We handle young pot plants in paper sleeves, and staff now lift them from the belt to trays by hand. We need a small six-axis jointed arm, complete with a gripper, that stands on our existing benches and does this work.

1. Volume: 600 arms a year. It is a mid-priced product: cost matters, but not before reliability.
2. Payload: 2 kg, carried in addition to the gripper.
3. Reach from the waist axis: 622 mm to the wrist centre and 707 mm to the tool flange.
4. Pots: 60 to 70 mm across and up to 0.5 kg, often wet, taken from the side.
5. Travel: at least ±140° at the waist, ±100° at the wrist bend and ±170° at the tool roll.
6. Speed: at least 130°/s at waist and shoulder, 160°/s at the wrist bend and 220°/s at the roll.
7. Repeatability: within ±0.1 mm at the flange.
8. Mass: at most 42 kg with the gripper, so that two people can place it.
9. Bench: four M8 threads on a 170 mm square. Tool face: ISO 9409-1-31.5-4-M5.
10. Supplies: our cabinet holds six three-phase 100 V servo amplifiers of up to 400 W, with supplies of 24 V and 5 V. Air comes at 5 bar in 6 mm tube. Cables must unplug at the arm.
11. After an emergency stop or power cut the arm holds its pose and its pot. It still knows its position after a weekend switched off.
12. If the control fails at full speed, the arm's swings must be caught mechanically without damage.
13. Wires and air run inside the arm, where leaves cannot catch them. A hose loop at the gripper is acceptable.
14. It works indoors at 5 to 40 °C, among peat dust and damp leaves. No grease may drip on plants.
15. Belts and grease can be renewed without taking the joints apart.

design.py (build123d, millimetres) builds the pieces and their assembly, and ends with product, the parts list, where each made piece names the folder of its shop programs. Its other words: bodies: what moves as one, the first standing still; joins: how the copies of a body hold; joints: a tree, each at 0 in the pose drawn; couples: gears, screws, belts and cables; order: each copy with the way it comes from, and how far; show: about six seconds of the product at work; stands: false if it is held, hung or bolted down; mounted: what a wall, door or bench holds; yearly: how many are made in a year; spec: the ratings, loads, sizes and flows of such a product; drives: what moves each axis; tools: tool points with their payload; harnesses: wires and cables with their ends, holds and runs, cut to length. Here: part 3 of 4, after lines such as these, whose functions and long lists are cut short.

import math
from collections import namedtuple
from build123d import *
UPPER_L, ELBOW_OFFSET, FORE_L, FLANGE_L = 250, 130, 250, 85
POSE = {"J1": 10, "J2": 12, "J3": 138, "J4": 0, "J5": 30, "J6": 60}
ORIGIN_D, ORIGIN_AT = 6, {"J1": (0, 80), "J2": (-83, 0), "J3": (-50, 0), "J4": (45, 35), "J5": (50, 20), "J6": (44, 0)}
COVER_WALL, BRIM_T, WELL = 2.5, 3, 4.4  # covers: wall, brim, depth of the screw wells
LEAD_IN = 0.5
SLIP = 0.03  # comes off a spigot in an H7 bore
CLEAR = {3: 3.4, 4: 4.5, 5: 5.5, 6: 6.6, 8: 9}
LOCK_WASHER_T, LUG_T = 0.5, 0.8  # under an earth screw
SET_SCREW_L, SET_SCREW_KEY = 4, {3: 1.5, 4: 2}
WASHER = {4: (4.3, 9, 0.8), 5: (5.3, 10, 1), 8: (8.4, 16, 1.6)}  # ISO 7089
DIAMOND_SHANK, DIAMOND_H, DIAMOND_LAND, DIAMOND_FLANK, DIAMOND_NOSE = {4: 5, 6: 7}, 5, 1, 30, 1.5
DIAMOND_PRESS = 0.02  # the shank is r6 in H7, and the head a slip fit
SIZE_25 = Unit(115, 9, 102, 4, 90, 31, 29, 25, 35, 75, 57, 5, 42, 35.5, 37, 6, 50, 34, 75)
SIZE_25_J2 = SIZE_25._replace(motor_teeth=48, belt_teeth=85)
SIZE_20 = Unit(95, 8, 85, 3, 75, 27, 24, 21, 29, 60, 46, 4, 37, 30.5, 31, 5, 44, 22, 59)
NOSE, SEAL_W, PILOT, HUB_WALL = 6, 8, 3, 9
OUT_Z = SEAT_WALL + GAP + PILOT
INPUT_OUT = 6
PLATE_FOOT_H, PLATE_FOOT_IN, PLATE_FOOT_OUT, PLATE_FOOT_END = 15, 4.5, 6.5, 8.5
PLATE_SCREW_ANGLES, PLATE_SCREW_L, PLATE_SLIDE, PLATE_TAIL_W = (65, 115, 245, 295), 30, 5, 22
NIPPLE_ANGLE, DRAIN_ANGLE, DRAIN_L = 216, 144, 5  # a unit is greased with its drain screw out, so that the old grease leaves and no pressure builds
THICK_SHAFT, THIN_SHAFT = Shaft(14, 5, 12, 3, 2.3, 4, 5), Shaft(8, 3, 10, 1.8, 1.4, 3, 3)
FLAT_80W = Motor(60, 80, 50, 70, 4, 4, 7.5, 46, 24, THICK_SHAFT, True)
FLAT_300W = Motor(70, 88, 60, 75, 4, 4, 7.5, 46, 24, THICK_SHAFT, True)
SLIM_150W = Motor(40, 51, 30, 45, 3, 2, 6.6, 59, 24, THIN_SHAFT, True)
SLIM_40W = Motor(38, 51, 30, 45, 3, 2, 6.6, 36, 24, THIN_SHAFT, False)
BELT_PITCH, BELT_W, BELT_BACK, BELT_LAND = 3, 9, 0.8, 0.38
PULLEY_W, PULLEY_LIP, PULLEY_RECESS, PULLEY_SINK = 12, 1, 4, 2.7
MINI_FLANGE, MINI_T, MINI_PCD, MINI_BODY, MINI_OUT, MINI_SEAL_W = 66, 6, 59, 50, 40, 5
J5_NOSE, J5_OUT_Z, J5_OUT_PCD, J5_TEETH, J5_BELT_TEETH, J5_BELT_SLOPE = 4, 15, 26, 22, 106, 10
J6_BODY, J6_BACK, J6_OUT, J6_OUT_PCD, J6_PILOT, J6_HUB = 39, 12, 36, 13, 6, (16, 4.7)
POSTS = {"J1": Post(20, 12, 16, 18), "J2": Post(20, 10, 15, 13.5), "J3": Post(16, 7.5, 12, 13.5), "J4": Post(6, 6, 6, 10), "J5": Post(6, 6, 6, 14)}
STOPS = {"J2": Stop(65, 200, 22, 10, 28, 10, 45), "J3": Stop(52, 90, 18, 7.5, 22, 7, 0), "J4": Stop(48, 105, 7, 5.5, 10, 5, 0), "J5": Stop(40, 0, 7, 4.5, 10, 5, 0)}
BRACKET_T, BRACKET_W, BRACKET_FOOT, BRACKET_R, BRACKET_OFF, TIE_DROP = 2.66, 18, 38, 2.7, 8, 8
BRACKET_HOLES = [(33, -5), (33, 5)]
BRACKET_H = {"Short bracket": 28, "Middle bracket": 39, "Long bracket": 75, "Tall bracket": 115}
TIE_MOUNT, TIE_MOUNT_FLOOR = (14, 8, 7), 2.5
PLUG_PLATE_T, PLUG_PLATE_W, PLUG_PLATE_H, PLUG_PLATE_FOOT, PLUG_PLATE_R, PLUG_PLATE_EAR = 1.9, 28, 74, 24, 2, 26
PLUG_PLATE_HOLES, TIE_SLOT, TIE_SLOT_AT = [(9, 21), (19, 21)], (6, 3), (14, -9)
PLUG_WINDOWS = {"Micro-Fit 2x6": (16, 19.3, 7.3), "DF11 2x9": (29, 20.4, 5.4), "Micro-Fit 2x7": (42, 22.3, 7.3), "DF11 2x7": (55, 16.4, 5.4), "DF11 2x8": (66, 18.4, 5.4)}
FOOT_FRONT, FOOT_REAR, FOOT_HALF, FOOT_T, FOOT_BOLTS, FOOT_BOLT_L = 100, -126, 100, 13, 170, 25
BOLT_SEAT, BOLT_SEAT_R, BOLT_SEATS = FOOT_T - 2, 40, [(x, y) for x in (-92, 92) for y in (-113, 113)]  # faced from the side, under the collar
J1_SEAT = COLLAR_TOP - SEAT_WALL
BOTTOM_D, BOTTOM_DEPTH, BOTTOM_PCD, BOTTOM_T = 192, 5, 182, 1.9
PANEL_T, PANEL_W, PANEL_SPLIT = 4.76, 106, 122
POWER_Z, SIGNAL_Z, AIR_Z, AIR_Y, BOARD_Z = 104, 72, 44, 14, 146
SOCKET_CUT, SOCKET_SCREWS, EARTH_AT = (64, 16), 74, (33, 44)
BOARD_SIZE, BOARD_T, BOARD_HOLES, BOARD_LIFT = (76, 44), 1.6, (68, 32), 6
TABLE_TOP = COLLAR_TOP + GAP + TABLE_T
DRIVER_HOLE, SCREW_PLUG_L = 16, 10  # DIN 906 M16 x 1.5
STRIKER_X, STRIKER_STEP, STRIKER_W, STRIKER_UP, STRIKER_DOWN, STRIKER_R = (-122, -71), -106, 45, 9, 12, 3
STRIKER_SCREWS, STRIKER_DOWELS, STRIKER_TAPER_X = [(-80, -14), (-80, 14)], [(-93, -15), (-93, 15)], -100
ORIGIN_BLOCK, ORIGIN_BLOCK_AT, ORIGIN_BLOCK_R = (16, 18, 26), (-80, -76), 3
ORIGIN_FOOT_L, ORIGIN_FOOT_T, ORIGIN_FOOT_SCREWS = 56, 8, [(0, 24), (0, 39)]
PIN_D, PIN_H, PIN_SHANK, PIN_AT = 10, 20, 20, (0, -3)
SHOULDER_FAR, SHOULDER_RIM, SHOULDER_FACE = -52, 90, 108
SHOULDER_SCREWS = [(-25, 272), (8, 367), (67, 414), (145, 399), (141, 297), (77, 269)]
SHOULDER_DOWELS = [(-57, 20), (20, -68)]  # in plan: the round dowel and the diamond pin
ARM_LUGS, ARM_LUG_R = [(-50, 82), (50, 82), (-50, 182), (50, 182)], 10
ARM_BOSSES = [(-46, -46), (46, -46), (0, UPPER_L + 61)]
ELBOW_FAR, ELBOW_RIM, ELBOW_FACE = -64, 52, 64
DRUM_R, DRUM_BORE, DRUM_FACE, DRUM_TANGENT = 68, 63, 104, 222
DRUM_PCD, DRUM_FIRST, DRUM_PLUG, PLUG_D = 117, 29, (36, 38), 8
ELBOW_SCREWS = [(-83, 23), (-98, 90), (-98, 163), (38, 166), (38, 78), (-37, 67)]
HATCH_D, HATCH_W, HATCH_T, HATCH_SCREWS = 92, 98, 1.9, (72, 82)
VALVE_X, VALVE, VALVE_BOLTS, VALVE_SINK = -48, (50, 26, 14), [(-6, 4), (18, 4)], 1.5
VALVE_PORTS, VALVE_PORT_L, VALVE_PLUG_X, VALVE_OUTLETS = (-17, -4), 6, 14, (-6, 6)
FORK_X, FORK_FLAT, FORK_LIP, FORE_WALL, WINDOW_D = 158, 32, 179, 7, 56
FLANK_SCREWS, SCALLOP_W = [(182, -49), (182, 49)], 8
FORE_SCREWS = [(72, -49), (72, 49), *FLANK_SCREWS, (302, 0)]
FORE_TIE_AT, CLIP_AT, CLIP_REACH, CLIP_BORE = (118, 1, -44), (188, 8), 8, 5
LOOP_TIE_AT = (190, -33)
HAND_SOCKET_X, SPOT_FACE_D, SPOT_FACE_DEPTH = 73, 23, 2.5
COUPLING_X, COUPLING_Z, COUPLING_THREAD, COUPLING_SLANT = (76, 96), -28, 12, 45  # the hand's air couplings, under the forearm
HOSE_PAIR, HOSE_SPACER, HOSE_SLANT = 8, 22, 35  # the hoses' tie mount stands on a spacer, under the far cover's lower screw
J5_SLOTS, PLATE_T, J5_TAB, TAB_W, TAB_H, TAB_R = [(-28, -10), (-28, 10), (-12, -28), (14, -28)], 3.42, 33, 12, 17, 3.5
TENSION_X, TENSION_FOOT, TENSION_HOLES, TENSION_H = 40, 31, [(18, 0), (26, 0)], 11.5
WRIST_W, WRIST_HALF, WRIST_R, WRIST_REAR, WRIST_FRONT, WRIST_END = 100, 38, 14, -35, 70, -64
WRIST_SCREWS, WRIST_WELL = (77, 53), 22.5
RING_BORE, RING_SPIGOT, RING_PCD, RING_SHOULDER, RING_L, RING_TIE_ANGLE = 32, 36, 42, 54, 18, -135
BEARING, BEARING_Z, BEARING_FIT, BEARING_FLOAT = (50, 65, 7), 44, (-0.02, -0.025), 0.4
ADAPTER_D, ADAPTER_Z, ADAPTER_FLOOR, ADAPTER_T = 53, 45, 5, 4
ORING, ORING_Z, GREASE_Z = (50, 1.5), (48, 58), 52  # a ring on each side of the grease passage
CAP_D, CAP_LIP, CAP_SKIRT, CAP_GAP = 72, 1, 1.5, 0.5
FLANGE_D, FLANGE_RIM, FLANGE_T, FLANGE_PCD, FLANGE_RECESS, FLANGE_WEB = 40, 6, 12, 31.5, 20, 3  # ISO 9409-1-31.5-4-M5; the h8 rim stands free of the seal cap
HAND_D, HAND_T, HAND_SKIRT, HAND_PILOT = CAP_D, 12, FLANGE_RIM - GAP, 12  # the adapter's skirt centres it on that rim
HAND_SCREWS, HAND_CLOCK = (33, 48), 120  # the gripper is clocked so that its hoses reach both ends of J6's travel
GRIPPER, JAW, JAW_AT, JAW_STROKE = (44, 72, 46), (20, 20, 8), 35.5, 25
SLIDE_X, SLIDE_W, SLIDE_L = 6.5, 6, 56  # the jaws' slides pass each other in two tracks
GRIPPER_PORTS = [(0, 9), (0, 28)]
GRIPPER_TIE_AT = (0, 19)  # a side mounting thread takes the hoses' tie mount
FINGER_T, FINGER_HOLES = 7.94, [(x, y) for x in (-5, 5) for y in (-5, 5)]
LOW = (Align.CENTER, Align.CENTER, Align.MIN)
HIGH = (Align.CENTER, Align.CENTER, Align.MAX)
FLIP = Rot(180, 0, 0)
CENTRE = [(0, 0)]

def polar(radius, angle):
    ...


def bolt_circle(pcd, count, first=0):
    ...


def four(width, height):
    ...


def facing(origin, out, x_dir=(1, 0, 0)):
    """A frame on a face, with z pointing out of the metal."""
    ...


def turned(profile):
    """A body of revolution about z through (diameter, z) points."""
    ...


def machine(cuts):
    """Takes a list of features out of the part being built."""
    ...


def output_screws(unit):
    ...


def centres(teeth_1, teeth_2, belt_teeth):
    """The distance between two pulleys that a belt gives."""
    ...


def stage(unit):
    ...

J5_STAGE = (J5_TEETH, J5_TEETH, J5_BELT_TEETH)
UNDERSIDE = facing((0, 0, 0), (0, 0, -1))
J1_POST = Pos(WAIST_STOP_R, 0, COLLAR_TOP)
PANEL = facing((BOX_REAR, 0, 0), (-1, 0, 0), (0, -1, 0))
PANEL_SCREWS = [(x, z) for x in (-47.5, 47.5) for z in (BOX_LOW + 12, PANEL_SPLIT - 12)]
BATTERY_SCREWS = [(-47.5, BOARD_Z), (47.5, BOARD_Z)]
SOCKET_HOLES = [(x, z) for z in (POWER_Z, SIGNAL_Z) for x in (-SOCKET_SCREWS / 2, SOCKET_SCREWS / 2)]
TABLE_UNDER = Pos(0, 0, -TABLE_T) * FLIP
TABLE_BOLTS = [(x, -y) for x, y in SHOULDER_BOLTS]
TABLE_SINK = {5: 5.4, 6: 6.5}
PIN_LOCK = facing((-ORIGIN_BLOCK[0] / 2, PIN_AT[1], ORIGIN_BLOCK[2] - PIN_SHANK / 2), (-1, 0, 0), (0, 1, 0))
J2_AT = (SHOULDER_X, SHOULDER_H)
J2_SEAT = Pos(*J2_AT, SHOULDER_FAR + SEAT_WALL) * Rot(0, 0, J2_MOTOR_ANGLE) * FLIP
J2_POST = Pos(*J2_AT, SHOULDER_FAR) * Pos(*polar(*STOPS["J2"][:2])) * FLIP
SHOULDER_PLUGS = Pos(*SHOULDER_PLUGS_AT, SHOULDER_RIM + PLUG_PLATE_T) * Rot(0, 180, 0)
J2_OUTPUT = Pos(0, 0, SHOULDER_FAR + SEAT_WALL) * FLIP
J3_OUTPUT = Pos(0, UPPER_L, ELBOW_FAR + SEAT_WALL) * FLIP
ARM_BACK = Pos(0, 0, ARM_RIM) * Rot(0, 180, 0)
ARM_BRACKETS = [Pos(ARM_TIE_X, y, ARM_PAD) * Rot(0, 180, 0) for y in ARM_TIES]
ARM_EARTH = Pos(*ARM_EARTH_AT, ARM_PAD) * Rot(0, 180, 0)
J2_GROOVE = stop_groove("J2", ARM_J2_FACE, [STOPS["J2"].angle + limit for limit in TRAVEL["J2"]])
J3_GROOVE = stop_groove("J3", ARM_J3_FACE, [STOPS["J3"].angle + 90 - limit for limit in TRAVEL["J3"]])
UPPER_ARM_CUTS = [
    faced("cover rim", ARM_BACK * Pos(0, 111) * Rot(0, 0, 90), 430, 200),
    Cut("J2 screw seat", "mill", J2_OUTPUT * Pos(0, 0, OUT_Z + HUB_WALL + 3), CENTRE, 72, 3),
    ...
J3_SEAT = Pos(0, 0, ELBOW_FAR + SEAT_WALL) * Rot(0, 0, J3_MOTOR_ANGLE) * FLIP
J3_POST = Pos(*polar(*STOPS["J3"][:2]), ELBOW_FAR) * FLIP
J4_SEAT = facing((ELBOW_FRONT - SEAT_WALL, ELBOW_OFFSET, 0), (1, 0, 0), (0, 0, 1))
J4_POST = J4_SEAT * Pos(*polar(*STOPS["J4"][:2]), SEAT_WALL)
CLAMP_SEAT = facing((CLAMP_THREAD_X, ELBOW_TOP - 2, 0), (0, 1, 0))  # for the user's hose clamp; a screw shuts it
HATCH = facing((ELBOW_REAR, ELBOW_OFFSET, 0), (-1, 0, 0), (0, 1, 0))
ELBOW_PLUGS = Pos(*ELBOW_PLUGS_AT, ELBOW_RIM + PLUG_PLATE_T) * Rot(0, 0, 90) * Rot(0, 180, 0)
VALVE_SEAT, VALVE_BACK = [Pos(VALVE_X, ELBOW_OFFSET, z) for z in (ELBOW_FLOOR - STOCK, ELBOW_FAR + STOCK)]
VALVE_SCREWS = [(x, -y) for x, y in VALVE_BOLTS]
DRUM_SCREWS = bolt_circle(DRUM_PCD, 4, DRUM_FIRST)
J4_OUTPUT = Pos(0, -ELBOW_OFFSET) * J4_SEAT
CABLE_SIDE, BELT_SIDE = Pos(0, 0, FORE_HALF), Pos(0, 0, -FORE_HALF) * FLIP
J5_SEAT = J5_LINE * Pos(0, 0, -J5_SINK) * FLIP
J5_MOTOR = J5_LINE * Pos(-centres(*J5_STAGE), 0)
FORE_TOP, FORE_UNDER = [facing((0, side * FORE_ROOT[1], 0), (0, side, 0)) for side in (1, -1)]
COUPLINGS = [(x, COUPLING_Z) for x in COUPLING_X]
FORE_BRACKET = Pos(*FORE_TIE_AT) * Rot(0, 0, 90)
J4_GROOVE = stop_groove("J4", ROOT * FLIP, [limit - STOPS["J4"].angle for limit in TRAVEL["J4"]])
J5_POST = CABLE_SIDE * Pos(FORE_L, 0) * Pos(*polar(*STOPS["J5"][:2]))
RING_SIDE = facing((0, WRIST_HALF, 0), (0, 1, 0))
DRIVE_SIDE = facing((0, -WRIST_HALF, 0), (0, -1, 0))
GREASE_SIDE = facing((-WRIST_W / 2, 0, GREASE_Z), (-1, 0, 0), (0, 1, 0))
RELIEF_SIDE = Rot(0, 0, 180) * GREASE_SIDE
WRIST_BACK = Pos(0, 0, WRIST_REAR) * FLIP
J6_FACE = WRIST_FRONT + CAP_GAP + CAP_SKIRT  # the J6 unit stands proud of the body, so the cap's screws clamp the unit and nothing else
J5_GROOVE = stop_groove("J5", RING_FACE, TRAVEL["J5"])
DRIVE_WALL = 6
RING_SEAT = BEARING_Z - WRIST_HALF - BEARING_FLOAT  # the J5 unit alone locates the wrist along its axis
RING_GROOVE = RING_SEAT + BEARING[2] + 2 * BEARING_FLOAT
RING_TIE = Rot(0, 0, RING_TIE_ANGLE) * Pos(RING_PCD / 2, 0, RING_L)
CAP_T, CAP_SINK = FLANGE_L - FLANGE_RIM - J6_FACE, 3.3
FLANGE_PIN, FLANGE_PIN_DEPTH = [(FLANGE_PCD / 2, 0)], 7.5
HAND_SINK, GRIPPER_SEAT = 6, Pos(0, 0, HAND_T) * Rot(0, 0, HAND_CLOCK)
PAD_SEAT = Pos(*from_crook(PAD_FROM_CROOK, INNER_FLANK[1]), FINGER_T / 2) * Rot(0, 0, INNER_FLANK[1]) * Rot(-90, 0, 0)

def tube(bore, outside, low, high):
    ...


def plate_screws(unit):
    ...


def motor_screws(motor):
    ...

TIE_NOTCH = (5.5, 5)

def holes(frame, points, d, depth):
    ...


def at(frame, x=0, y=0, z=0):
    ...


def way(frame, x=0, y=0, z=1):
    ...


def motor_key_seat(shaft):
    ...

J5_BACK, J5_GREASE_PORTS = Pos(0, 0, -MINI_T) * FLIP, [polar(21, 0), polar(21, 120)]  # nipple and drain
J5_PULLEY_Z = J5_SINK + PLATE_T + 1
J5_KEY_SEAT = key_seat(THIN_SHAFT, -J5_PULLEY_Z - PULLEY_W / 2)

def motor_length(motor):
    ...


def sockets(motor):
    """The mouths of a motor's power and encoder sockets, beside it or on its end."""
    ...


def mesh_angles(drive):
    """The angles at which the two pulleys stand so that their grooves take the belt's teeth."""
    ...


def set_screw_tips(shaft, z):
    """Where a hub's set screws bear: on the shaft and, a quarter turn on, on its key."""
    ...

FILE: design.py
def make_set_screw(d, length):  # ISO 4026
    with BuildPart() as screw:
        add(turned([(0, -length), (0.77 * d, -length), (d, 0.12 * d - length), (d, 0), (0, 0)]))
        with BuildSketch():
            RegularPolygon(SET_SCREW_KEY[d] / 2, 6, major_radius=False)
        extrude(amount=-0.39 * length, mode=Mode.SUBTRACT)
    return screw.part


def make_nut_m3():  # ISO 4032
    with BuildPart() as nut:
        with BuildSketch():
            RegularPolygon(2.75, 6, major_radius=False)
            Circle(1.5, mode=Mode.SUBTRACT)
        extrude(amount=2.4)
    return nut.part


def make_washer(d):
    return tube(*WASHER[d][:2], 0, WASHER[d][2])


def make_lock_washer():  # DIN 6798 A 4.3
    with BuildPart() as washer:
        add(tube(4.3, 8, 0, LOCK_WASHER_T))
        with PolarLocations(4, 11):
            Box(2, 0.4, 2, mode=Mode.SUBTRACT)
    return washer.part


def make_dowel(d, length):
    return turned([(0, 0), (d - 1, 0), (d, 0.5), (d, length - 0.5), (d - 1, length), (0, length)])


def make_diamond_pin(d):
    """The round shank lies below z = 0. The head bears on two lands that look along y, and is relieved along x."""
    head, shank, low, slope = d - SLIP, d + DIAMOND_PRESS, -DIAMOND_SHANK[d], math.tan(math.radians(DIAMOND_FLANK))
    ridge = (DIAMOND_LAND + math.sqrt(head ** 2 - DIAMOND_LAND ** 2) * slope) / 2
    with BuildPart() as pin:
        add(turned([(0, 0), (head, 0), (head, DIAMOND_H - DIAMOND_NOSE), (head - 2 * LEAD_IN, DIAMOND_H), (0, DIAMOND_H)]))
        with BuildSketch():
            Polygon((ridge, 0), (0, ridge / slope), (-ridge, 0), (0, -ridge / slope), align=None)
        extrude(amount=DIAMOND_H, mode=Mode.INTERSECT)
        add(turned([(0, low), (shank - 2 * LEAD_IN, low), (shank, low + LEAD_IN), (shank, 0), (0, 0)]))
    return pin.part


def make_spacer(bore, outside, length):
    return tube(bore, outside, 0, length)


def make_stop_disc(stop):
    """Its pocket is wider than the groove, and the next link covers it, so it cannot come out."""
    return make_dowel(stop.pad, stop.thick)


def make_screw_plug():  # DIN 906, without its taper
    with BuildPart() as plug:
        Cylinder(DRIVER_HOLE / 2, SCREW_PLUG_L, align=HIGH)
        chamfer(plug.edges().filter_by(GeomType.CIRCLE), 0.8)
        with BuildSketch():
            RegularPolygon(4, 6, major_radius=False)
        extrude(amount=-5, mode=Mode.SUBTRACT)
    return plug.part


def make_plug(d, wall, bead):
    """A rubber blanking plug whose bead lies behind the wall."""
    return turned([(0, 1.2), (d + 2 * bead + 1.2, 1.2), (d + 2 * bead + 2.2, 0), (d, 0), (d, -wall), (d + 2 * bead, -wall - 0.5), (d - 1, -wall - 1.5), (d - 4, -wall - 1.5), (d - 4, -0.5), (0, -0.5)])


def make_p_clip():
    with BuildPart() as clip:
        with BuildSketch(Plane.YZ):
            with Locations((-CLIP_REACH, CLIP_BORE / 2 + 1)):
                Circle(CLIP_BORE / 2 + 1)
            with Locations((-CLIP_REACH, 0)):
                Rectangle(CLIP_REACH + 4, 2, align=(Align.MIN, Align.MIN))
            with Locations((-CLIP_REACH, CLIP_BORE / 2 + 1)):
                Circle(CLIP_BORE / 2, mode=Mode.SUBTRACT)
        extrude(amount=4, both=True)
        Hole(CLEAR[3] / 2)
    return clip.part


def make_tie_mount():
    """A saddle on a sunk screw; the tie passes through it along x, over the screw's head."""
    length, width, height = TIE_MOUNT
    with BuildPart() as mount:
        with BuildSketch():
            RectangleRounded(length, width, 3)
        extrude(amount=height)
        with Locations((0, 0, height - 2)):
            Box(length, 3.6, 1.5, mode=Mode.SUBTRACT)
        with Locations((0, 0, height)):
            CounterBoreHole(CLEAR[3] / 2, 3.05, height - TIE_MOUNT_FLOOR)
    return mount.part


SOCKET_DEPTH, POWER_HEADERS, SIGNAL_HEADERS = 10, (-16.5, 15), (-13, 16)


def make_machine_socket(contacts, keys):
    """A bulkhead housing with a contact insert outside and two headers behind the plate.
    Ribs at x = keys let only its own plug in, and that one way round; the hood's two levers lock on the four pegs."""
    with BuildPart() as socket:
        with BuildSketch():
            RectangleRounded(SOCKET_SCREWS + 10, 28, 3)
            with GridLocations(SOCKET_SCREWS, 0, 2, 1):
                Circle(CLEAR[3] / 2, mode=Mode.SUBTRACT)
        extrude(amount=3)
        with BuildSketch():
            RectangleRounded(SOCKET_CUT[0] + 2, 24, 4)
        extrude(amount=22)
        Box(SOCKET_CUT[0] - 1, SOCKET_CUT[1] - 2, SOCKET_DEPTH, align=HIGH)
        with BuildSketch(Plane.XY.offset(22)):
            RectangleRounded(SOCKET_CUT[0] - 2, 20, 2)
            with GridLocations(4, 5, contacts // 3, 3):
                Circle(0.8, mode=Mode.SUBTRACT)
            with Locations(*[(x, 10) for x in keys]):
                Rectangle(3, 5, mode=Mode.SUBTRACT)
        extrude(amount=-8, mode=Mode.SUBTRACT)
        with BuildSketch(Plane.YZ):
            with Locations((-6, 11), (6, 11)):
                Circle(1.75)
        extrude(amount=SOCKET_CUT[0] / 2 + 4, both=True)
    return socket.part


UNION_OUT, UNION_IN = 10, 19


def make_air_union():
    with BuildPart() as union:
        add(turned([(4, -UNION_IN), (11, -UNION_IN), (11, -16), (14, -16), (14, 7), (11, 7), (11, UNION_OUT), (6, UNION_OUT), (6, 0), (4, 0)]))
        add(make_union_nut())
    return union.part


def make_union_nut():
    with BuildPart() as nut:
        with BuildSketch():
            RegularPolygon(8.5, 6, major_radius=False)
            Circle(7, mode=Mode.SUBTRACT)
        extrude(amount=4)
    return nut.part


HAND_SOCKET_IN = 17


def make_hand_socket():
    with BuildPart() as socket:
        add(turned([(0, -HAND_SOCKET_IN), (12, -HAND_SOCKET_IN), (12, -10), (16, -10), (16, 3), (15, 3), (15, 9), (12, 9), (12, 3), (8, 3), (8, 8), (0, 8)]))
        with BuildSketch():
            RegularPolygon(9, 6, major_radius=False, rotation=30)
        extrude(amount=3)
    return socket.part


VALVE_THREADS = [holes(FLIP, VALVE_SCREWS, 3, 7)]
PLUG_BOSS = (11, 7, 4)
INLETS = [facing((x, -VALVE[1] / 2 - VALVE_PORT_L, VALVE[2] / 2), (0, -1, 0)) for x in VALVE_PORTS]
OUTLETS = [facing((-VALVE[0] / 2 - VALVE_PORT_L, y, VALVE[2] / 2), (-1, 0, 0), (0, 1, 0)) for y in VALVE_OUTLETS]
VALVE_PLUG = facing((VALVE_PLUG_X, -VALVE[1] / 2 - PLUG_BOSS[2], VALVE[2] / 2), (0, -1, 0))


def make_valve_set():
    """A 5/2 valve with two solenoids, which stays as it is when the power fails: supply, exhaust and plug on its side, the hand's two lines on its end."""
    with BuildPart() as valves:
        Box(*VALVE, align=LOW)
        chamfer(valves.faces().sort_by(Axis.Z)[-1].edges(), 0.8)
        with Locations(*INLETS):
            add(tube(4, 11, -VALVE_PORT_L, 0))
        with Locations(*OUTLETS):
            add(tube(2.5, 9, -VALVE_PORT_L, 0))
        with Locations(VALVE_PLUG):
            Box(*PLUG_BOSS, align=HIGH)
        machine(VALVE_THREADS)
    return valves.part


GRIPPER_END = facing((0, -GRIPPER[1] / 2, 0), (0, -1, 0))
GRIPPER_TIE = facing((GRIPPER[0] / 2, *GRIPPER_TIE_AT), (1, 0, 0), (0, 0, 1))
GRIPPER_THREADS = [holes(GRIPPER_END, GRIPPER_PORTS, 5, 6), holes(GRIPPER_TIE, CENTRE, 3, 7)]
JAW_THREADS = [holes(Pos(0, 0, JAW[2]), FINGER_HOLES, 4, 7)]
GRIPPER_SINK, GUIDE_DEPTH, GUIDE_LIP, GUIDE_FOOT, GUIDE_PLAY = 9, 9, 1.5, 5, 0.1
FITTING_D, FITTING_HEX_H, FITTING_MOUTH = 9, 4, facing((16, 0, 9.5), (1, 0, 0), (0, 1, 0))
COUPLING_IN, COUPLING_GRIP = 18, 14


def make_gripper_body():
    with BuildPart() as body:
        with BuildSketch():
            RectangleRounded(*GRIPPER[:2], 6)
        extrude(amount=GRIPPER[2])
        chamfer(body.edges().filter_by(Plane.XY), 1)
        Cylinder(HAND_PILOT / 2 - SLIP / 2, 3, align=HIGH)
        with Locations(*[(side * SLIDE_X, 0, GRIPPER[2] - GUIDE_DEPTH - GUIDE_PLAY) for side in (-1, 1)]):  # the jaws' tracks, without their rollers
            Box(SLIDE_W + 2 * GUIDE_PLAY, GRIPPER[1], GUIDE_DEPTH + 1, align=LOW, mode=Mode.SUBTRACT)
            Box(SLIDE_W + 2 * (GUIDE_LIP + GUIDE_PLAY), GRIPPER[1], GUIDE_FOOT + 2 * GUIDE_PLAY, align=LOW, mode=Mode.SUBTRACT)
        top, screws = Pos(0, 0, GRIPPER[2]), four(*HAND_SCREWS)
        machine([holes(top, screws, CLEAR[4], GRIPPER[2]), holes(top, screws, 7.5, GRIPPER_SINK), *GRIPPER_THREADS])
    return body.part


def make_gripper_jaw():
    """The second jaw is the same piece, half a turn round."""
    with BuildPart() as jaw:
        with Locations((0, 0, JAW[2])):
            Box(JAW[0], JAW[1], JAW[2] - 3 * GUIDE_PLAY, align=HIGH)
        with Locations((SLIDE_X, (JAW[1] - SLIDE_L) / 2, -GUIDE_DEPTH)):
            Box(SLIDE_W, SLIDE_L, GUIDE_DEPTH, align=LOW)
            Box(SLIDE_W + 2 * GUIDE_LIP, SLIDE_L, GUIDE_FOOT, align=LOW)
        with Locations((SLIDE_X, 0)):
            Box(SLIDE_W, JAW[1], 1, align=LOW)
        machine(JAW_THREADS)
    return jaw.part


def swivel_elbow(stem, across_flats):
    """A push-in elbow on a hexagon whose underside is z = 0. stem: the (diameter, z) points of what lies below it."""
    reach, _, high = FITTING_MOUTH.position
    with BuildPart() as fitting:
        add(turned([(0, stem[0][1]), *stem, (stem[-1][0], FITTING_HEX_H), (FITTING_D + 0.5, FITTING_HEX_H), (FITTING_D + 0.5, high + 4.7), (FITTING_D - 1, high + 5.5), (0, high + 5.5)]))
        with BuildSketch():
            RegularPolygon(across_flats / 2, 6, major_radius=False)
        extrude(amount=FITTING_HEX_H)
        with Locations(FITTING_MOUTH):
            add(turned([(0, -reach), (FITTING_D, -reach), (FITTING_D, -2.2), (FITTING_D - 1.5, -2.2), (FITTING_D - 1.5, 0), (0, 0)]))
        machine([holes(Pos(0, 0, high + 2), CENTRE, 2.5, high + 2 - stem[0][1]), holes(FITTING_MOUTH, CENTRE, 3, reach)])
    return fitting.part


def make_air_fitting():
    return swivel_elbow([(5, -4)], 8)


def make_air_coupling():
    """A bulkhead elbow, with a second push-in mouth inside the forearm."""
    return swivel_elbow([(FITTING_D, -COUPLING_IN), (FITTING_D, -COUPLING_GRIP), (COUPLING_THREAD, -COUPLING_GRIP)], 14)


MOUNT = Pos(0, 0, FOOT_BOLT_L - BOLT_SEAT - WASHER[8][2])  # the mounting face; the foot bolts reach this far into the table
SIDE = MOUNT * Plane.XZ.location
BASE = MOUNT * Rot(0, 0, -POSE["J1"])
TABLE = MOUNT * Pos(0, 0, TABLE_TOP)
UPPER = SIDE * Pos(*J2_AT) * Rot(0, 0, -POSE["J2"])
ELBOW = UPPER * Pos(0, UPPER_L) * Rot(0, 0, 90 - POSE["J3"])
FORE = ELBOW * Pos(0, ELBOW_OFFSET)
WRIST = FORE * Pos(FORE_L, 0) * Rot(0, 0, -POSE["J5"]) * Plane.YZ.location
J6_OUTPUT = WRIST * Rot(0, 0, POSE["J6"])
FLANGE = J6_OUTPUT * Pos(0, 0, FLANGE_L)
HAND = FLANGE * GRIPPER_SEAT
SEATS = {"J1": BASE * Pos(0, 0, J1_SEAT), "J2": SIDE * J2_SEAT, "J3": ELBOW * J3_SEAT, "J4": ELBOW * J4_SEAT, "J5": FORE * J5_SEAT, "J6": WRIST}

# Each axis: the link that carries its drive, its unit, motor, reducer ratio, top speed and the motor's rated torque
Drive = namedtuple("Drive", "carrier unit motor ratio speed torque")
DRIVES = {"J1": Drive("base", SIZE_25, FLAT_80W, 100, 150, 0.51), "J2": Drive("shoulder", SIZE_25_J2, FLAT_300W, 160, 150, 0.955),
          "J3": Drive("elbow", SIZE_20, SLIM_150W, 80, 180, 0.477), "J4": Drive("elbow", SIZE_20, SLIM_40W, 50, 180, 0.127),
          "J5": Drive("forearm", None, SLIM_40W, 100, 180, 0.127), "J6": Drive("wrist", None, SLIM_40W, 80, 250, 0.127)}
MOTOR_NAMES = {FLAT_80W: "Flat servo", FLAT_300W: "Shoulder servo", SLIM_150W: "Elbow servo", SLIM_40W: "Wrist servo"}
MOTOR_AMPS = {FLAT_80W: 2.2, FLAT_300W: 3.7, SLIM_150W: 2.2, SLIM_40W: 0.8}
MOTOR_AWG = {FLAT_80W: 22, FLAT_300W: 20, SLIM_150W: 22, SLIM_40W: 24}
MOTOR_SCREW_L = {"J1": 14, "J2": 14, "J5": 10}
UNIT_NAMES = {SIZE_25: "Large", SIZE_25_J2: "Large", SIZE_20: "Small"}
PLATE_NAMES = {SIZE_25: "Large motor plate", SIZE_20: "Small motor plate", SIZE_25_J2: "J2 motor plate"}
FOOT_BOLT = f"Screw M8x{FOOT_BOLT_L}"

# ================================================================ assembly, in its order
places, bodies, joins, order, motors, mounts = {}, {"base": []}, [], [], {}, {}


def place(piece, body, *frames):
    """Sets copies of a piece on a body, and gives their names."""
    known = places.setdefault(piece, [])
    names = [f"{piece}-{len(known) + k + 1}" for k in range(len(frames))]
    known += frames
    bodies.setdefault(body, []).extend(names)
    return names


def put(names, frame, *moves, steps=order):
    """One step of the order. The moves lead from the place outward; a number is a move along the frame's z."""
    steps.append({"put": names, "path": [way(frame, *(move if isinstance(move, tuple) else (0, 0, move))) for move in moves]})
    return names[0]


def fit(piece, body, frame, *moves, points=CENTRE, steps=order):
    return put(place(piece, body, *[frame * Pos(x, y) for x, y in points]), frame, *moves, steps=steps)


def screw(d, length, body, frame, points=CENTRE, lift=0, kind="Screw", steps=order):
    return fit(f"{kind} M{d}x{length}", body, frame * Pos(0, 0, lift), length + 3, points=points, steps=steps)


def press(piece, body, frame, into, *moves, join="press"):
    joins.append([fit(piece, body, frame, *moves), into, join])


def fit_pads(joint, piece, body, link, groove, into):
    """A pad is pressed into the pocket at each end of a stop groove."""
    stop, floor = STOPS[joint], link * groove.frame * Pos(0, 0, -groove.depth)
    for angle, lie, move in ((groove.first, Pos(), 20), (groove.last, Pos(0, 0, stop.thick) * FLIP, -20)):
        press(piece, body, floor * Rot(0, 0, angle) * lie * Pos(0 if stop.tongue else stop.radius, 0), into, move)


def built_aside(name, first, frame, *moves):
    """The steps from the first on are done on the bench, and what they built is put in as one."""
    order[first:] = [{"group": name, "steps": order[first:]}]
    put([f"@{name}"], frame, *moves)


def fit_tie_mount(hold, body, frame, bundle, length=8):
    """The bundle lies along the frame's y."""
    mounts[hold] = (fit("Tie mount", body, frame, 20), frame * facing((0, 0, TIE_MOUNT[2] + bundle / 2), (0, 1, 0)))
    fit(f"Button screw M3x{length}", body, frame * Pos(0, 0, TIE_MOUNT_FLOOR), length + TIE_MOUNT[2] + 3)


def fit_earth(body, frame, steps=order):
    """A screw of its own for a ring lug, on a toothed washer that bites through the paint."""
    fit("Lock washer", body, frame, 35, steps=steps)
    return fit("Screw M4x6", body, frame * Pos(0, 0, LOCK_WASHER_T + LUG_T), 35, steps=steps), frame * facing((0, 0, LOCK_WASHER_T), (0, 1, 0), (0, 0, 1))


def fit_motor(joint, frame, steps):
    drive = DRIVES[joint]
    name, body = MOTOR_NAMES[drive.motor], drive.carrier
    parts = place(f"{name} stator", body, frame) + place(f"{name} rotor", f"{joint} rotor", mounts[f"{joint} rotor"]) + place(f"{name} encoder", body, frame)
    motors[joint] = (frame, *parts)
    put(parts + place(f"{name} brake", body, frame), frame, -40, steps=steps)
    fit(f"Screw M{drive.motor.screw}x{MOTOR_SCREW_L.get(joint, 12)}", body, frame * FLIP * Pos(0, 0, drive.motor.ear), motor_length(drive.motor) + 10,
        points=[(x, -y) for x, y in motor_screws(drive.motor)], steps=steps)
    fit_key(drive.motor.shaft, f"{joint} rotor", mounts[f"{joint} rotor"] * motor_key_seat(drive.motor.shaft), parts[1], steps)


def fit_key(shaft, body, seat, into, steps):
    joins.append([fit(f"Key {shaft.key}x{shaft.key_l}", body, seat, 5, (20, 0, 0), steps=steps), into, "press"])


def fit_pulley(teeth, shaft, body, frame, move, steps):
    pulley = fit(f"Pulley {teeth}T", body, frame, move, steps=steps)
    for tip in set_screw_tips(shaft, PULLEY_W / 2):
        fit(f"Set screw M{shaft.screw}x{shaft.screw_l}", body, frame * tip * Pos(0, 0, shaft.screw_l), 26, steps=steps)
    return pulley


def fit_bracket(hold, piece, body, frame, *moves, ear=0, steps=order):
    """The harness runs along the outside of the leg or, tied to ear 1 or -1, across its inside."""
    tie = Pos(BRACKET_OFF + 1, ear * (BRACKET_W - TIE_NOTCH[0]) / 2, TIE_NOTCH[1] / 2) * Rot(90, 0, 0) if ear else Pos(-BRACKET_OFF, 0)
    mounts[hold] = (fit(piece, body, frame, *moves, steps=steps), frame * Pos(0, 0, BRACKET_H[piece] - TIE_DROP) * tie)
    screw(3, 8, body, frame, BRACKET_HOLES, BRACKET_T, steps=steps)


def fit_reducer(joint, casting, driven, output, *moves):
    """A hollow unit goes in from inside its casting; seal and sleeve follow from outside."""
    body, unit = DRIVES[joint][:2]
    seat, size = SEATS[joint], UNIT_NAMES[unit]
    shaft = seat * Rot(0, 0, mesh_angles(stage(unit))[0])
    put(place(f"{joint} reducer housing", body, seat) + place(f"{joint} reducer output", driven, output) + place(f"{joint} wave generator", f"{joint} input", shaft), seat, *moves)
    screw(unit.screw, 16 if unit == SIZE_20 else 20, body, seat * FLIP, bolt_circle(unit.pcd, 12), unit.thick)
    press(f"{size} oil seal", body, seat * Pos(0, 0, NOSE), casting, 30)
    fit(f"{size} cable sleeve", driven, output, 90)


def fit_output_pin(joint, link, body, output):
    """The pin is pressed into the bare link, over an anvil, with its lands square to the radius. Its head slips into the unit's output."""
    press("Diamond pin 4x10", body, output * Pos(-DRIVES[joint].unit.out_pcd / 2, 0, OUT_Z) * FLIP, link, 20)

def fit_belt_drive(joint, bracket, *moves, motor_turn=0):
    """Pulley and belt go on the unit; the motor is built on its plate aside. Slid inward, its pulley drops into the belt;
    a spring balance then draws the plate outward with 60 N while its screws are tightened.
    To change a belt, only the short end of the harness that passes it is unplugged, under the same cover; the rest stays tied in the links."""
    body, unit, motor = DRIVES[joint][:3]
    seat, (input_angle, motor_angle) = SEATS[joint], mesh_angles(stage(unit))
    rear, aside = seat * Pos(0, 0, -unit.back), []
    for piece, angle in (("Grease nipple", NIPPLE_ANGLE), ("Drain screw", DRAIN_ANGLE)):
        fit(piece, body, rear * Pos(*polar(unit.foot_r, angle)) * FLIP, 20)
    wheel = rear * Rot(0, 0, input_angle) * Pos(0, 0, PULLEY_RECESS - INPUT_OUT) * FLIP
    driven = fit(f"Pulley {unit.teeth}T", f"{joint} input", wheel, 25)
    screw(3, 10, f"{joint} input", wheel, bolt_circle(unit.hub_pcd, 4), PULLEY_W - PULLEY_SINK)
    belt = fit(f"Belt {unit.belt_teeth}T", body, rear * Pos(0, 0, PULLEY_RECESS - INPUT_OUT - (PULLEY_W + BELT_W) / 2), -25)
    plate = rear * Pos(0, 0, -PLATE_FOOT_H - unit.plate)
    fit(PLATE_NAMES[unit], body, plate, -10, steps=aside)
    mounts[f"{joint} rotor"] = plate * Pos(centres(*stage(unit)), 0) * Rot(0, 0, motor_angle)
    fit_motor(joint, plate * Pos(centres(*stage(unit)), 0) * Rot(0, 0, motor_turn), aside)
    driver = fit_pulley(unit.motor_teeth, motor.shaft, f"{joint} rotor", mounts[f"{joint} rotor"] * Pos(0, 0, unit.plate + 1), 25, aside)
    fit_bracket(joint, bracket, body, plate * Pos(-BRACKET_OFF, 0) * Rot(0, 180, 0), 20, steps=aside)
    order.append({"group": f"{joint} motor", "steps": aside})
    put([f"@{joint} motor"], seat, *moves)
    screw(4, PLATE_SCREW_L, body, plate * FLIP, plate_screws(unit), kind="Washer screw")
    mounts[f"{joint} belt"] = (driver, driven, belt)


# waist
fit("Base", "base", BASE, 20)
press("J1 stop post", "base", BASE * J1_POST, "Base-1", 30)
fit_reducer("J1", "Base-1", "shoulder", MOUNT * Pos(0, 0, J1_SEAT), -260)
first = len(order)
fit("Turntable", "shoulder", TABLE, 40)
fit_output_pin("J1", "Turntable-1", "shoulder", MOUNT * Pos(0, 0, J1_SEAT))
round_at, diamond_at = [Vector(spot) for spot in SHOULDER_DOWELS]
press("Diamond pin 6x12", "shoulder", TABLE * facing(diamond_at, (0, 0, 1), round_at - diamond_at), "Turntable-1", 20)  # lands square to the line to the round dowel
for spot in STRIKER_DOWELS:
    press("Dowel 6x16", "shoulder", TABLE * Pos(*spot, -7.5), "Turntable-1", 20)
built_aside("turntable", first, TABLE, 40)
screw(5, 12, "shoulder", TABLE, output_screws(SIZE_25), -TABLE_SINK[5])
fit_bracket("table", "Long bracket", "shoulder", TABLE * Pos(BRACKET_OFF, 0), 20)
fit("Dowel 6x12", "shoulder", TABLE * Pos(0, 0, -DIAMOND_SHANK[6]), 20, points=SHOULDER_DOWELS[:1])
first = len(order)
fit("Shoulder", "shoulder", SIDE, 20)
press("J2 stop post", "shoulder", SIDE * J2_POST, "Shoulder-1", 30)
built_aside("shoulder", first, SIDE, (0, 80, 0))
screw(6, 16, "shoulder", TABLE * TABLE_UNDER, TABLE_BOLTS, -TABLE_SINK[6])
fit("Screw plug", "base", MOUNT * Pos(0, 0, J1_SEAT + 1) * FLIP, 240, points=TABLE_BOLTS)  # with thread sealant: they shut the driver holes of those screws
fit_belt_drive("J1", "Tall bracket", -220)
first = len(order)
fit("Waist striker", "shoulder", TABLE, 30)
press("J1 stop pad", "shoulder", TABLE * Pos(0, 0, -STRIKER_DOWN), "Waist striker-1", -20, join="glue")
built_aside("striker", first, TABLE, 30)
screw(6, 16, "shoulder", TABLE, STRIKER_SCREWS, STRIKER_UP - 4)
origin_block = TABLE * Pos(*ORIGIN_BLOCK_AT)
fit("Origin block", "shoulder", origin_block, 30)
screw(4, 12, "shoulder", origin_block, ORIGIN_FOOT_SCREWS, ORIGIN_FOOT_T - WELL)
fit("Origin pin", "shoulder", origin_block * Pos(*PIN_AT, ORIGIN_BLOCK[2]), 25)
fit("Set screw", "shoulder", origin_block * PIN_LOCK * Pos(0, 0, (ORIGIN_D - SLIP - ORIGIN_BLOCK[0]) / 2 + SET_SCREW_L), 10)

# shoulder and upper arm
fit_reducer("J2", "Shoulder-1", "upper arm", UPPER * J2_OUTPUT, -170)
fit_belt_drive("J2", "Short bracket", -120, motor_turn=90)
first = len(order)
fit("Upper arm", "upper arm", UPPER, -20)
fit_pads("J2", "J2 stop pad", "upper arm", UPPER, J2_GROOVE, "Upper arm-1")
fit_pads("J3", "Large stop disc", "upper arm", UPPER, J3_GROOVE, "Upper arm-1")
fit_output_pin("J2", "Upper arm-1", "upper arm", UPPER * J2_OUTPUT)
fit_output_pin("J3", "Upper arm-1", "upper arm", UPPER * J3_OUTPUT)
built_aside("upper arm", first, UPPER, -60)
screw(5, 16, "upper arm", UPPER * J2_OUTPUT, output_screws(SIZE_25), OUT_Z + HUB_WALL, "Washer screw")  # the washers keep the casting under 200 MPa
for hold, spot in zip(("arm low", "arm high"), ARM_BRACKETS):
    fit_bracket(hold, "Middle bracket", "upper arm", UPPER * spot, 40, ear=1)

# elbow: both units go into the casting on the bench
first = len(order)
fit("Elbow", "elbow", ELBOW, 20)
press("J3 stop post", "elbow", ELBOW * J3_POST, "Elbow-1", 30)
press("Dowel 6x16", "elbow", ELBOW * J4_POST * Pos(0, 0, -POSTS["J4"].length), "Elbow-1", 20)
fit_reducer("J3", "Elbow-1", "upper arm", UPPER * J3_OUTPUT, -140)
fit_reducer("J4", "Elbow-1", "forearm", FORE * J4_OUTPUT, -30, (120, 0, 0))
built_aside("elbow", first, ELBOW, 60)
screw(4, 16, "upper arm", UPPER * J3_OUTPUT, output_screws(SIZE_20), OUT_Z + HUB_WALL, "Washer screw")
fit_belt_drive("J3", "Short bracket", -100)
fit_belt_drive("J4", "Long bracket", -12, (120, 0, 0))

# forearm and wrist
first = len(order)
fit("Forearm", "forearm", FORE, 20)
fit_pads("J4", "Small stop disc", "forearm", FORE, J4_GROOVE, "Forearm-1")
fit_output_pin("J4", "Forearm-1", "forearm", FORE * J4_OUTPUT)
built_aside("forearm", first, FORE, (40, 0, 0))
screw(4, 16, "forearm", FORE * J4_OUTPUT, output_screws(SIZE_20), OUT_Z + HUB_WALL, "Washer screw")
fit_bracket("forearm", "Middle bracket", "forearm", FORE * FORE_BRACKET, 110, ear=-1)
press("Window plug", "forearm", FORE * facing((FORK_X + 0.65, 0, 0), (1, 0, 0), (0, 1, 0)), "Forearm-1", 30, join="snap")
press("Wrist oil seal", "forearm", SEATS["J5"] * Pos(0, 0, J5_NOSE), "Forearm-1", -30)
first = len(order)
fit("Wrist body", "wrist", WRIST, 20)
fit_pads("J5", "Small stop disc", "wrist", WRIST, J5_GROOVE, "Wrist body-1")
built_aside("wrist", first, WRIST, 110)
j5_angles = mesh_angles(J5_STAGE)
j5_shaft = SEATS["J5"] * Rot(0, 0, 180 - j5_angles[1])
put(place("J5 reducer housing", "forearm", SEATS["J5"]) + place("J5 reducer output", "wrist", WRIST * DRIVE_SIDE * Pos(0, 0, J5_OUT_Z - PILOT) * FLIP)
    + place("J5 wave generator", "J5 input", j5_shaft), SEATS["J5"], -40)
screw(3, 12, "forearm", SEATS["J5"] * FLIP, bolt_circle(MINI_PCD, 6, 30), MINI_T)
screw(3, 12, "wrist", WRIST * DRIVE_SIDE * FLIP, bolt_circle(J5_OUT_PCD, 6), PILOT + DRIVE_WALL)
fit_key(THIN_SHAFT, "J5 input", j5_shaft * J5_KEY_SEAT * Rot(0, 0, 180), "J5 wave generator-1", order)
j5_driven = fit_pulley(J5_TEETH, THIN_SHAFT, "J5 input", j5_shaft * Pos(0, 0, -J5_PULLEY_Z - PULLEY_W), -25, order)
for piece, spot in zip(("Grease nipple", "Drain screw"), J5_GREASE_PORTS):
    fit(piece, "forearm", SEATS["J5"] * J5_BACK * Pos(*spot), 20)
fit("Hollow ring", "wrist", WRIST * RING_SIDE, 40)
screw(3, 25, "wrist", WRIST * RING_SIDE, bolt_circle(RING_PCD, 4), RING_L)
bearing_seat = WRIST * RING_SIDE * Pos(0, 0, RING_SEAT + BEARING_FLOAT)
put(place("Wrist bearing outer", "forearm", bearing_seat) + place("Wrist bearing inner", "wrist", bearing_seat), bearing_seat, 30)
joins.append(["Wrist bearing outer-1", "Forearm-1", "press"])
press("Circlip", "wrist", WRIST * RING_SIDE * Pos(0, 0, RING_GROOVE), "Hollow ring-1", 20, join="snap")
press("Dowel 6x20", "forearm", FORE * J5_POST * Pos(0, 0, -POSTS["J5"].length - POSTS["J5"].height), "Forearm-1", 25)

j5_plate, bench = FORE * J5_MOTOR, []
mounts["J5 rotor"] = j5_plate * Rot(0, 0, j5_angles[0])
fit("J5 motor plate", "forearm", j5_plate, 10, steps=bench)
fit_motor("J5", j5_plate, bench)
j5_driver = fit_pulley(J5_TEETH, THIN_SHAFT, "J5 rotor", mounts["J5 rotor"] * Pos(0, 0, PLATE_T + 1), 25, bench)
order.append({"group": "J5 motor", "steps": bench})
put(["@J5 motor"], j5_plate, 90)
screw(4, 12, "forearm", j5_plate, J5_SLOTS, PLATE_T, "Washer screw")
fit("Tension block", "forearm", j5_plate * Pos(TENSION_X, 0), 30)
screw(3, 10, "forearm", j5_plate * Pos(TENSION_X, 0), TENSION_HOLES, PLATE_T)
tension_bolt = j5_plate * facing((J5_TAB, 0, TENSION_H), (1, 0, 0), (0, 1, 0))
fit("Nut M3", "forearm", tension_bolt * Pos(0, 0, TENSION_X + PLATE_T - J5_TAB), 3, (0, 20, 0))
screw(3, 16, "forearm", tension_bolt, lift=16)
j5_belt = fit(f"Belt {J5_BELT_TEETH}T", "forearm", j5_plate * Pos(0, 0, PLATE_T + 1 + (PULLEY_W - BELT_W) / 2), 25)  # with the motor slid inward
mounts["J5 belt"] = (j5_driver, j5_driven, j5_belt)

bench = []
j6_shaft = WRIST * Rot(0, 0, 180)  # the set screw looks at the grease passage
mounts["J6 rotor"] = j6_shaft * Pos(0, 0, ADAPTER_Z)
fit("J6 adapter", "wrist", WRIST, 10, steps=bench)
for z in ORING_Z[::-1]:
    fit("O-ring", "wrist", WRIST * Pos(0, 0, z), -25, steps=bench)
fit_motor("J6", WRIST * Pos(0, 0, ADAPTER_Z), bench)
put(place("J6 reducer housing", "wrist", WRIST) + place("J6 reducer output", "hand", J6_OUTPUT) + place("J6 wave generator", "J6 rotor", j6_shaft), WRIST, 40, steps=bench)
fit("Set screw", "J6 rotor", j6_shaft * set_screw_tips(THIN_SHAFT, GREASE_Z)[0] * Pos(0, 0, SET_SCREW_L), 26, steps=bench)
order.append({"group": "J6 drive", "steps": bench})
put(["@J6 drive"], WRIST, 110)
fit("Tool flange", "hand", FLANGE, 20)
screw(3, 8, "hand", FLANGE, bolt_circle(J6_OUT_PCD, 6), FLANGE_WEB - FLANGE_T)
first = len(order)
fit("Seal cap", "wrist", WRIST * Pos(0, 0, J6_FACE), 10)
press("Wrist oil seal", "wrist", WRIST * Pos(0, 0, J6_FACE + CAP_T - CAP_LIP - MINI_SEAL_W), "Seal cap-1", -25)
built_aside("seal cap", first, WRIST, 25)
screw(3, 20, "wrist", WRIST, bolt_circle(MINI_PCD, 6, 30), J6_FACE + CAP_T - CAP_SINK)
fit("Grease nipple", "wrist", WRIST * GREASE_SIDE, 12)
fit("Relief fitting", "wrist", WRIST * RELIEF_SIDE, 12)  # lets the old grease out at 0.3 bar, which is 21 N on the seal

# plug plates and valve; then the harnesses are threaded, and their clip, earth screws, sockets and battery follow
hand_socket, panel = FORE * FORE_TOP * Pos(HAND_SOCKET_X, 0, -SPOT_FACE_DEPTH), BASE * PANEL
clip = FORE * CABLE_SIDE * Pos(*CLIP_AT)
for link, spot in (("shoulder", SIDE * SHOULDER_PLUGS), ("elbow", ELBOW * ELBOW_PLUGS)):
    mounts[f"{link} plugs"] = (fit("Plug plate", link, spot, -PLUG_PLATE_H - 10), spot)
    screw(3, 8, link, spot * FLIP, [(x, -y) for x, y in PLUG_PLATE_HOLES])
fit_tie_mount("loop", "forearm", FORE * CABLE_SIDE * Pos(*LOOP_TIE_AT) * Rot(0, 0, 90), CLIP_BORE)
fit_tie_mount("ring", "wrist", WRIST * RING_SIDE * RING_TIE, CLIP_BORE)
fit("Hand socket", "forearm", hand_socket, 30)
couplings = [FORE * FORE_UNDER * Pos(*spot, -SPOT_FACE_DEPTH) * Rot(0, 0, -COUPLING_SLANT) for spot in COUPLINGS]
put(place("Air coupling", "forearm", *couplings), couplings[0], 25)
valve = ELBOW * VALVE_SEAT
fit("Valve set", "elbow", valve, 22, (-100, 0, 0))  # through the service opening
wired_after = screw(3, 10, "elbow", ELBOW * VALVE_BACK * FLIP, VALVE_SCREWS, -VALVE_SINK, "Button screw")
fit("P-clip", "forearm", clip, 20)
screw(3, 8, "forearm", clip, lift=2)
mounts["arm earth"] = fit_earth("upper arm", UPPER * ARM_EARTH)
bench, unions = [], [(-AIR_Y, AIR_Z), (AIR_Y, AIR_Z)]
fit("Connector plate", "base", panel, 10, steps=bench)
fit("Air union", "base", panel * Pos(0, 0, PANEL_T), 30, points=unions, steps=bench)
fit("Air union nut", "base", panel * Pos(0, 0, -4), -30, points=unions, steps=bench)
fit("Power socket", "base", panel * Pos(0, POWER_Z, PANEL_T), 30, steps=bench)
fit("Signal socket", "base", panel * Pos(0, SIGNAL_Z, PANEL_T), 30, steps=bench)
screw(3, 6, "base", panel, SOCKET_HOLES, PANEL_T + 3, steps=bench)
mounts["base earth"] = fit_earth("base", panel * Pos(*EARTH_AT) * Rot(0, 180, 0), bench)
order.append({"group": "connectors", "steps": bench})
put(["@connectors"], panel, 40)
screw(4, 12, "base", panel, PANEL_SCREWS, PANEL_T)
bench, board_posts = [], panel * Pos(0, BOARD_Z) * Rot(0, 180, 0)
fit("Battery plate", "base", panel, 10, steps=bench)
fit("Board spacer", "base", board_posts, 15, points=four(*BOARD_HOLES), steps=bench)
fit("Battery board", "base", board_posts * Pos(0, 0, BOARD_LIFT), 20, steps=bench)
screw(3, 12, "base", board_posts, four(*BOARD_HOLES), BOARD_LIFT + BOARD_T, steps=bench)
order.append({"group": "battery", "steps": bench})
put(["@battery"], panel, 50)
screw(4, 12, "base", panel, BATTERY_SCREWS, PANEL_T)

# covers
bottom = BASE * UNDERSIDE * Pos(0, 0, -BOTTOM_DEPTH)
fit("Bottom plate", "base", bottom, 20)
screw(4, 8, "base", bottom, bolt_circle(BOTTOM_PCD, 4, 45), BOTTOM_T, "Button screw")
fit("Shoulder cover", "shoulder", SIDE * Pos(0, 0, SHOULDER_RIM), 40)
screw(4, 20, "shoulder", SIDE, SHOULDER_SCREWS, SHOULDER_FACE - WELL)
fit("Upper arm cover", "upper arm", UPPER * ARM_BACK, 40)
screw(4, 10, "upper arm", UPPER * ARM_BACK, ARM_LUGS + ARM_BOSSES, BRIM_T)
fit("Elbow cover", "elbow", ELBOW * Pos(0, 0, ELBOW_RIM), 70)
screw(4, 16, "elbow", ELBOW, ELBOW_SCREWS, ELBOW_FACE - WELL)
fit("Drum cap", "elbow", ELBOW * Pos(0, 0, ELBOW_RIM), 70)
screw(4, 55, "elbow", ELBOW, DRUM_SCREWS, DRUM_FACE - WELL)
press("Grease plug", "elbow", ELBOW * Pos(*polar(*DRUM_PLUG), DRUM_FACE), "Drum cap-1", 15, join="snap")
fit("Elbow rear cover", "elbow", ELBOW * HATCH, 20)
screw(4, 8, "elbow", ELBOW * HATCH, four(*HATCH_SCREWS), HATCH_T, "Button screw")
screw(4, 8, "elbow", ELBOW * CLAMP_SEAT, kind="Button screw")
for cheek in (CABLE_SIDE, BELT_SIDE):
    fit("Forearm cover", "forearm", FORE * cheek, 30)
    screw(3, 10, "forearm", FORE * cheek, [spot for spot in FORE_SCREWS if cheek is CABLE_SIDE or spot != FLANK_SCREWS[1]], BRIM_T)
hose_post = FORE * BELT_SIDE * Pos(*FLANK_SCREWS[1], BRIM_T)
fit("Hose spacer", "forearm", hose_post, 30)
fit_tie_mount("far cheek", "forearm", hose_post * Pos(0, 0, HOSE_SPACER) * Rot(0, 0, HOSE_SLANT - 90), HOSE_PAIR, 35)
fit("Wrist cover", "wrist", WRIST * WRIST_BACK, 13, (110, 0, 20))  # over the J6 motor's plugs
fit("Screw M3x12", "wrist", WRIST * WRIST_BACK * Pos(0, 0, WRIST_REAR - WRIST_END - WRIST_WELL), 36, (130, 0, 0), points=four(*WRIST_SCREWS))

# hand, and the bolts into the table
fit("Hand adapter", "hand", FLANGE, 20)
fit("Dowel 5x18", "hand", FLANGE * Pos(0, 0, -FLANGE_PIN_DEPTH), 25, points=FLANGE_PIN)
screw(5, 12, "hand", FLANGE, bolt_circle(FLANGE_PCD, 4, 45), HAND_T - HAND_SINK)
jaws = {"right jaw": HAND * Pos(0, JAW_AT, GRIPPER[2]), "left jaw": HAND * Pos(0, -JAW_AT, GRIPPER[2])}
put(place("Gripper body", "hand", HAND) + [place("Gripper jaw", jaw, jaws[jaw] * Rot(0, 0, turn))[0] for jaw, turn in zip(jaws, (0, 180))], HAND, 20)
screw(4, 45, "hand", HAND, four(*HAND_SCREWS), GRIPPER[2] - GRIPPER_SINK)
fittings = [HAND * GRIPPER_END * Pos(*port) for port in GRIPPER_PORTS]
put(place("Air fitting", "hand", *fittings), fittings[0], 15)
fit_tie_mount("gripper", "hand", HAND * GRIPPER_TIE, HOSE_PAIR)
for jaw, lie, move in (("right jaw", Pos(0, 0, JAW[2]), 20), ("left jaw", Pos(0, 0, JAW[2] + FINGER_T) * FLIP, -20)):
    finger = fit("Finger", jaw, jaws[jaw] * lie, move)
    press("Finger pad", jaw, jaws[jaw] * lie * PAD_SEAT, finger, 10, join="glue")
for jaw, spot in jaws.items():
    screw(4, 14, jaw, spot, FINGER_HOLES, JAW[2] + FINGER_T)
for foot in four(FOOT_BOLTS, FOOT_BOLTS):
    fit("Washer M8", "base", BASE * Pos(*foot, BOLT_SEAT), 15, (*foot, 0))
    fit(FOOT_BOLT, "base", BASE * Pos(*foot, BOLT_SEAT + WASHER[8][2]), 35, (*foot, 0))

# ================================================================ wiring
# The controller stands in its own cabinet and feeds the arm through the two sockets in the base.
#   Motors    six servo amplifiers, 100 V three-phase, 3.7 A (7.6 peak) for J2 and 2.2 A (6.6 peak) at most for the others: U, V, W and earth to each motor's plug
#   Brakes    24 V, 0.3 A each, from the brake relay to all six motors, each on its own pair in the motor's plug
#   Encoders  5 V, 0.1 A each, and an RS-485 pair to the amplifier, under one screen; 3.4 V from the battery board while the power is off
#   Hand      24 V, 0.3 A, four sensor inputs and four spare wires to the hand socket; two transistor outputs to the valve
#   Air       5 bar and exhaust in lines of 6 to the valve in the elbow; two lines of 4 from there to the couplings under the forearm, and on to the gripper
#   Stop      the stop buttons and the guard switch open the cabinet's two contactors: the amplifiers lose power,
#             each amplifier's relay shorts its motor's phases, and all six brakes close
# Three harnesses part at plug pairs under the shoulder cover (X1 to X5) and the elbow cover (Y1 to Y3).
# Across a joint their wires lie loose and greased in the sleeve, so each twists on its own; the air lines pull out of their push-in fittings.
# J5 has no length along its axis for that. The J6 wires are tied to the cheek and to the hollow ring, and between the two they roll
# in a flat, greased loop under the side cover and wind round the axis, so that they bend and do not twist.
harnesses, contacts_taken = [], {}


def harness(name, **more):
    harnesses.append({"name": name, **more, "ends": {}, "holds": {}, "runs": [], "wires": [], "cables": []})
    return harnesses[-1]


base_loom, arm_loom, fore_loom = LOOMS = [harness(name, after=wired_after) for name in ("Base", "Arm", "Forearm")]


def end(loom, name, copy, by, frame, **more):
    loom["ends"][name] = {"on": copy, "by": by, "at": at(frame), "out": way(frame), "row": way(frame, 1, 0, 0), **more}


def plug_pair(name, lower, upper, link, by):
    """Joins two harnesses in a window of a link's plug plate."""
    copy, plate = mounts[f"{link} plugs"]
    for loom, other, side in ((lower, upper, 1), (upper, lower, -1)):
        end(loom, name, copy, by, plate * facing((PLUG_PLATE_T / 2, 0, PLUG_WINDOWS[by][0]), (side, 0, 0), (0, 1, 0)), mates=f"{other['name']}.{name}")


def connect(plugs, cores, cable=None):
    """Leads cores (net, wire, amps) from the base outward, on the next free contacts of each plug on their way."""
    pins = {plug: range(contacts_taken.get(plug, 0) + 1, contacts_taken.get(plug, 0) + len(cores) + 1) for plug in plugs}
    contacts_taken.update({plug: taken[-1] for plug, taken in pins.items()})
    for loom, start, stop in zip(LOOMS, plugs, plugs[1:]):
        links = list(zip(cores, pins[start], pins[stop]))
        if cable:
            loom["cables"].append({**cable, "from": start, "to": stop, "cores": [[net, str(a), str(b), wire, amps] for (net, wire, amps), a, b in links]})
        else:
            loom["wires"] += [[net, f"{start}.{a}", f"{stop}.{b}", wire, amps] for (net, wire, amps), a, b in links]


for name, copy, by, x, z in (("P1", "Power socket-1", "Micro-Fit 2x9", POWER_HEADERS[0], POWER_Z), ("P2", "Power socket-1", "Micro-Fit 2x10", POWER_HEADERS[1], POWER_Z),
                             ("S1", "Signal socket-1", "JST PHD 2x15", SIGNAL_HEADERS[0], SIGNAL_Z), ("S2", "Signal socket-1", "JST PHD 2x7", SIGNAL_HEADERS[1], SIGNAL_Z)):
    end(base_loom, name, copy, by, panel * Pos(x, z, PANEL_T - SOCKET_DEPTH) * FLIP)
base_loom["ends"]["battery"] = {"board": "Battery board-1", "ref": "J1"}
for k, housing in enumerate(PLUG_WINDOWS, 1):
    plug_pair(f"X{k}", base_loom, arm_loom, "shoulder", housing)
for k, housing in enumerate(list(PLUG_WINDOWS)[2:], 1):
    plug_pair(f"Y{k}", arm_loom, fore_loom, "elbow", housing)

EARTH = ("PE", "AWG20 PTFE green-yellow", 0)  # under 0.1 ohm to the wrist
for loom, name, plugs in ((base_loom, "base earth", ["P2"]), (arm_loom, "arm earth", ["P2", "X3"])):  # the links with a motor are earthed through its frame; the hand has no wires
    end(loom, name, mounts[name][0], "ring M4", mounts[name][1])
    connect([*plugs, name], [EARTH])

ENCODER_CABLE = {"kind": "4x0.08 screened twisted pairs, PTFE robot cable", "d": 2.3}
BATTERY_CABLE = {"kind": "2x0.08 twisted pair, PTFE robot cable", "d": 1.6}
PLUG_PAIRS = {"J1": ([], []), "J2": ([], []), "J3": (["X3"], ["X4"]), "J4": (["X3"], ["X4"]), "J5": (["X1", "Y1"], ["X5", "Y2"]), "J6": (["X1", "Y1"], ["X5", "Y2"])}  # power, signals
for k, (joint, drive) in enumerate(DRIVES.items(), 1):
    (frame, stator, _, encoder), (power, signal), (power_pairs, signal_pairs) = motors[joint], sockets(drive.motor), PLUG_PAIRS[joint]
    loom, keyed = LOOMS[len(power_pairs)], "axis number on a sleeve, and the length of its branch"
    end(loom, f"M{k}", stator if drive.motor.side_sockets else encoder, "Micro-Fit 2x3", frame * power, keyed=keyed)
    end(loom, f"E{k}", encoder, "JST PH 7", frame * signal, keyed=keyed)
    phases = [(f"{joint} {phase}", f"AWG{MOTOR_AWG[drive.motor]} PTFE {colour}", MOTOR_AMPS[drive.motor]) for phase, colour in zip("UVW", ("red", "white", "black"))]
    brake = [(f"{joint} BRAKE", "AWG26 PTFE orange", 0.3), (f"{joint} BRAKE RETURN", "AWG26 PTFE blue", 0.3)]
    connect(["P2" if drive.motor == SLIM_40W else "P1", *power_pairs, f"M{k}"], [*phases, EARTH, *brake])
    connect(["S1", *signal_pairs, f"E{k}"], [("+5V", "red", 0.1), ("0V", "black", 0.1), (f"{joint} SD+", "blue", 0.02), (f"{joint} SD-", "white", 0.02), ("SCREEN", "green", 0)], ENCODER_CABLE)
    connect(["battery", *signal_pairs, f"E{k}"], [("VBAT", "brown", 0.001), ("GND", "grey", 0.001)], BATTERY_CABLE)

end(fore_loom, "hand", "Hand socket-1", "JST PHD 2x5", hand_socket * Pos(0, 0, -HAND_SOCKET_IN) * FLIP)
end(arm_loom, "valve", "Valve set-1", "JST PH 3", valve * VALVE_PLUG)
connect(["S2", "X2", "Y3", "hand"], [("+24V", "AWG26 PTFE brown", 0.3), ("HAND 0V", "AWG26 PTFE blue", 0.3), *[(f"HAND IN {n + 1}", "AWG26 PTFE yellow", 0.01) for n in range(4)],
                                     *[(f"SPARE {n + 1}", "AWG22 PTFE violet", 1) for n in range(4)]])
connect(["S2", "X2", "valve"], [(net, f"AWG26 PTFE {colour}", 0.05) for net, colour in (("+24V", "brown"), ("HAND OPEN", "pink"), ("HAND SHUT", "grey"))])
for name, copy, spot, port in zip(("air", "exhaust"), ("Air union-1", "Air union-2"), unions, INLETS):
    end(arm_loom, f"{name} union", copy, "fitting", panel * Pos(*spot, PANEL_T - UNION_IN) * FLIP)
    end(arm_loom, f"{name} port", "Valve set-1", "fitting", valve * port)
    arm_loom["cables"].append({"kind": "PU hose 6x4", "d": 6, "from": f"{name} union", "to": f"{name} port"})
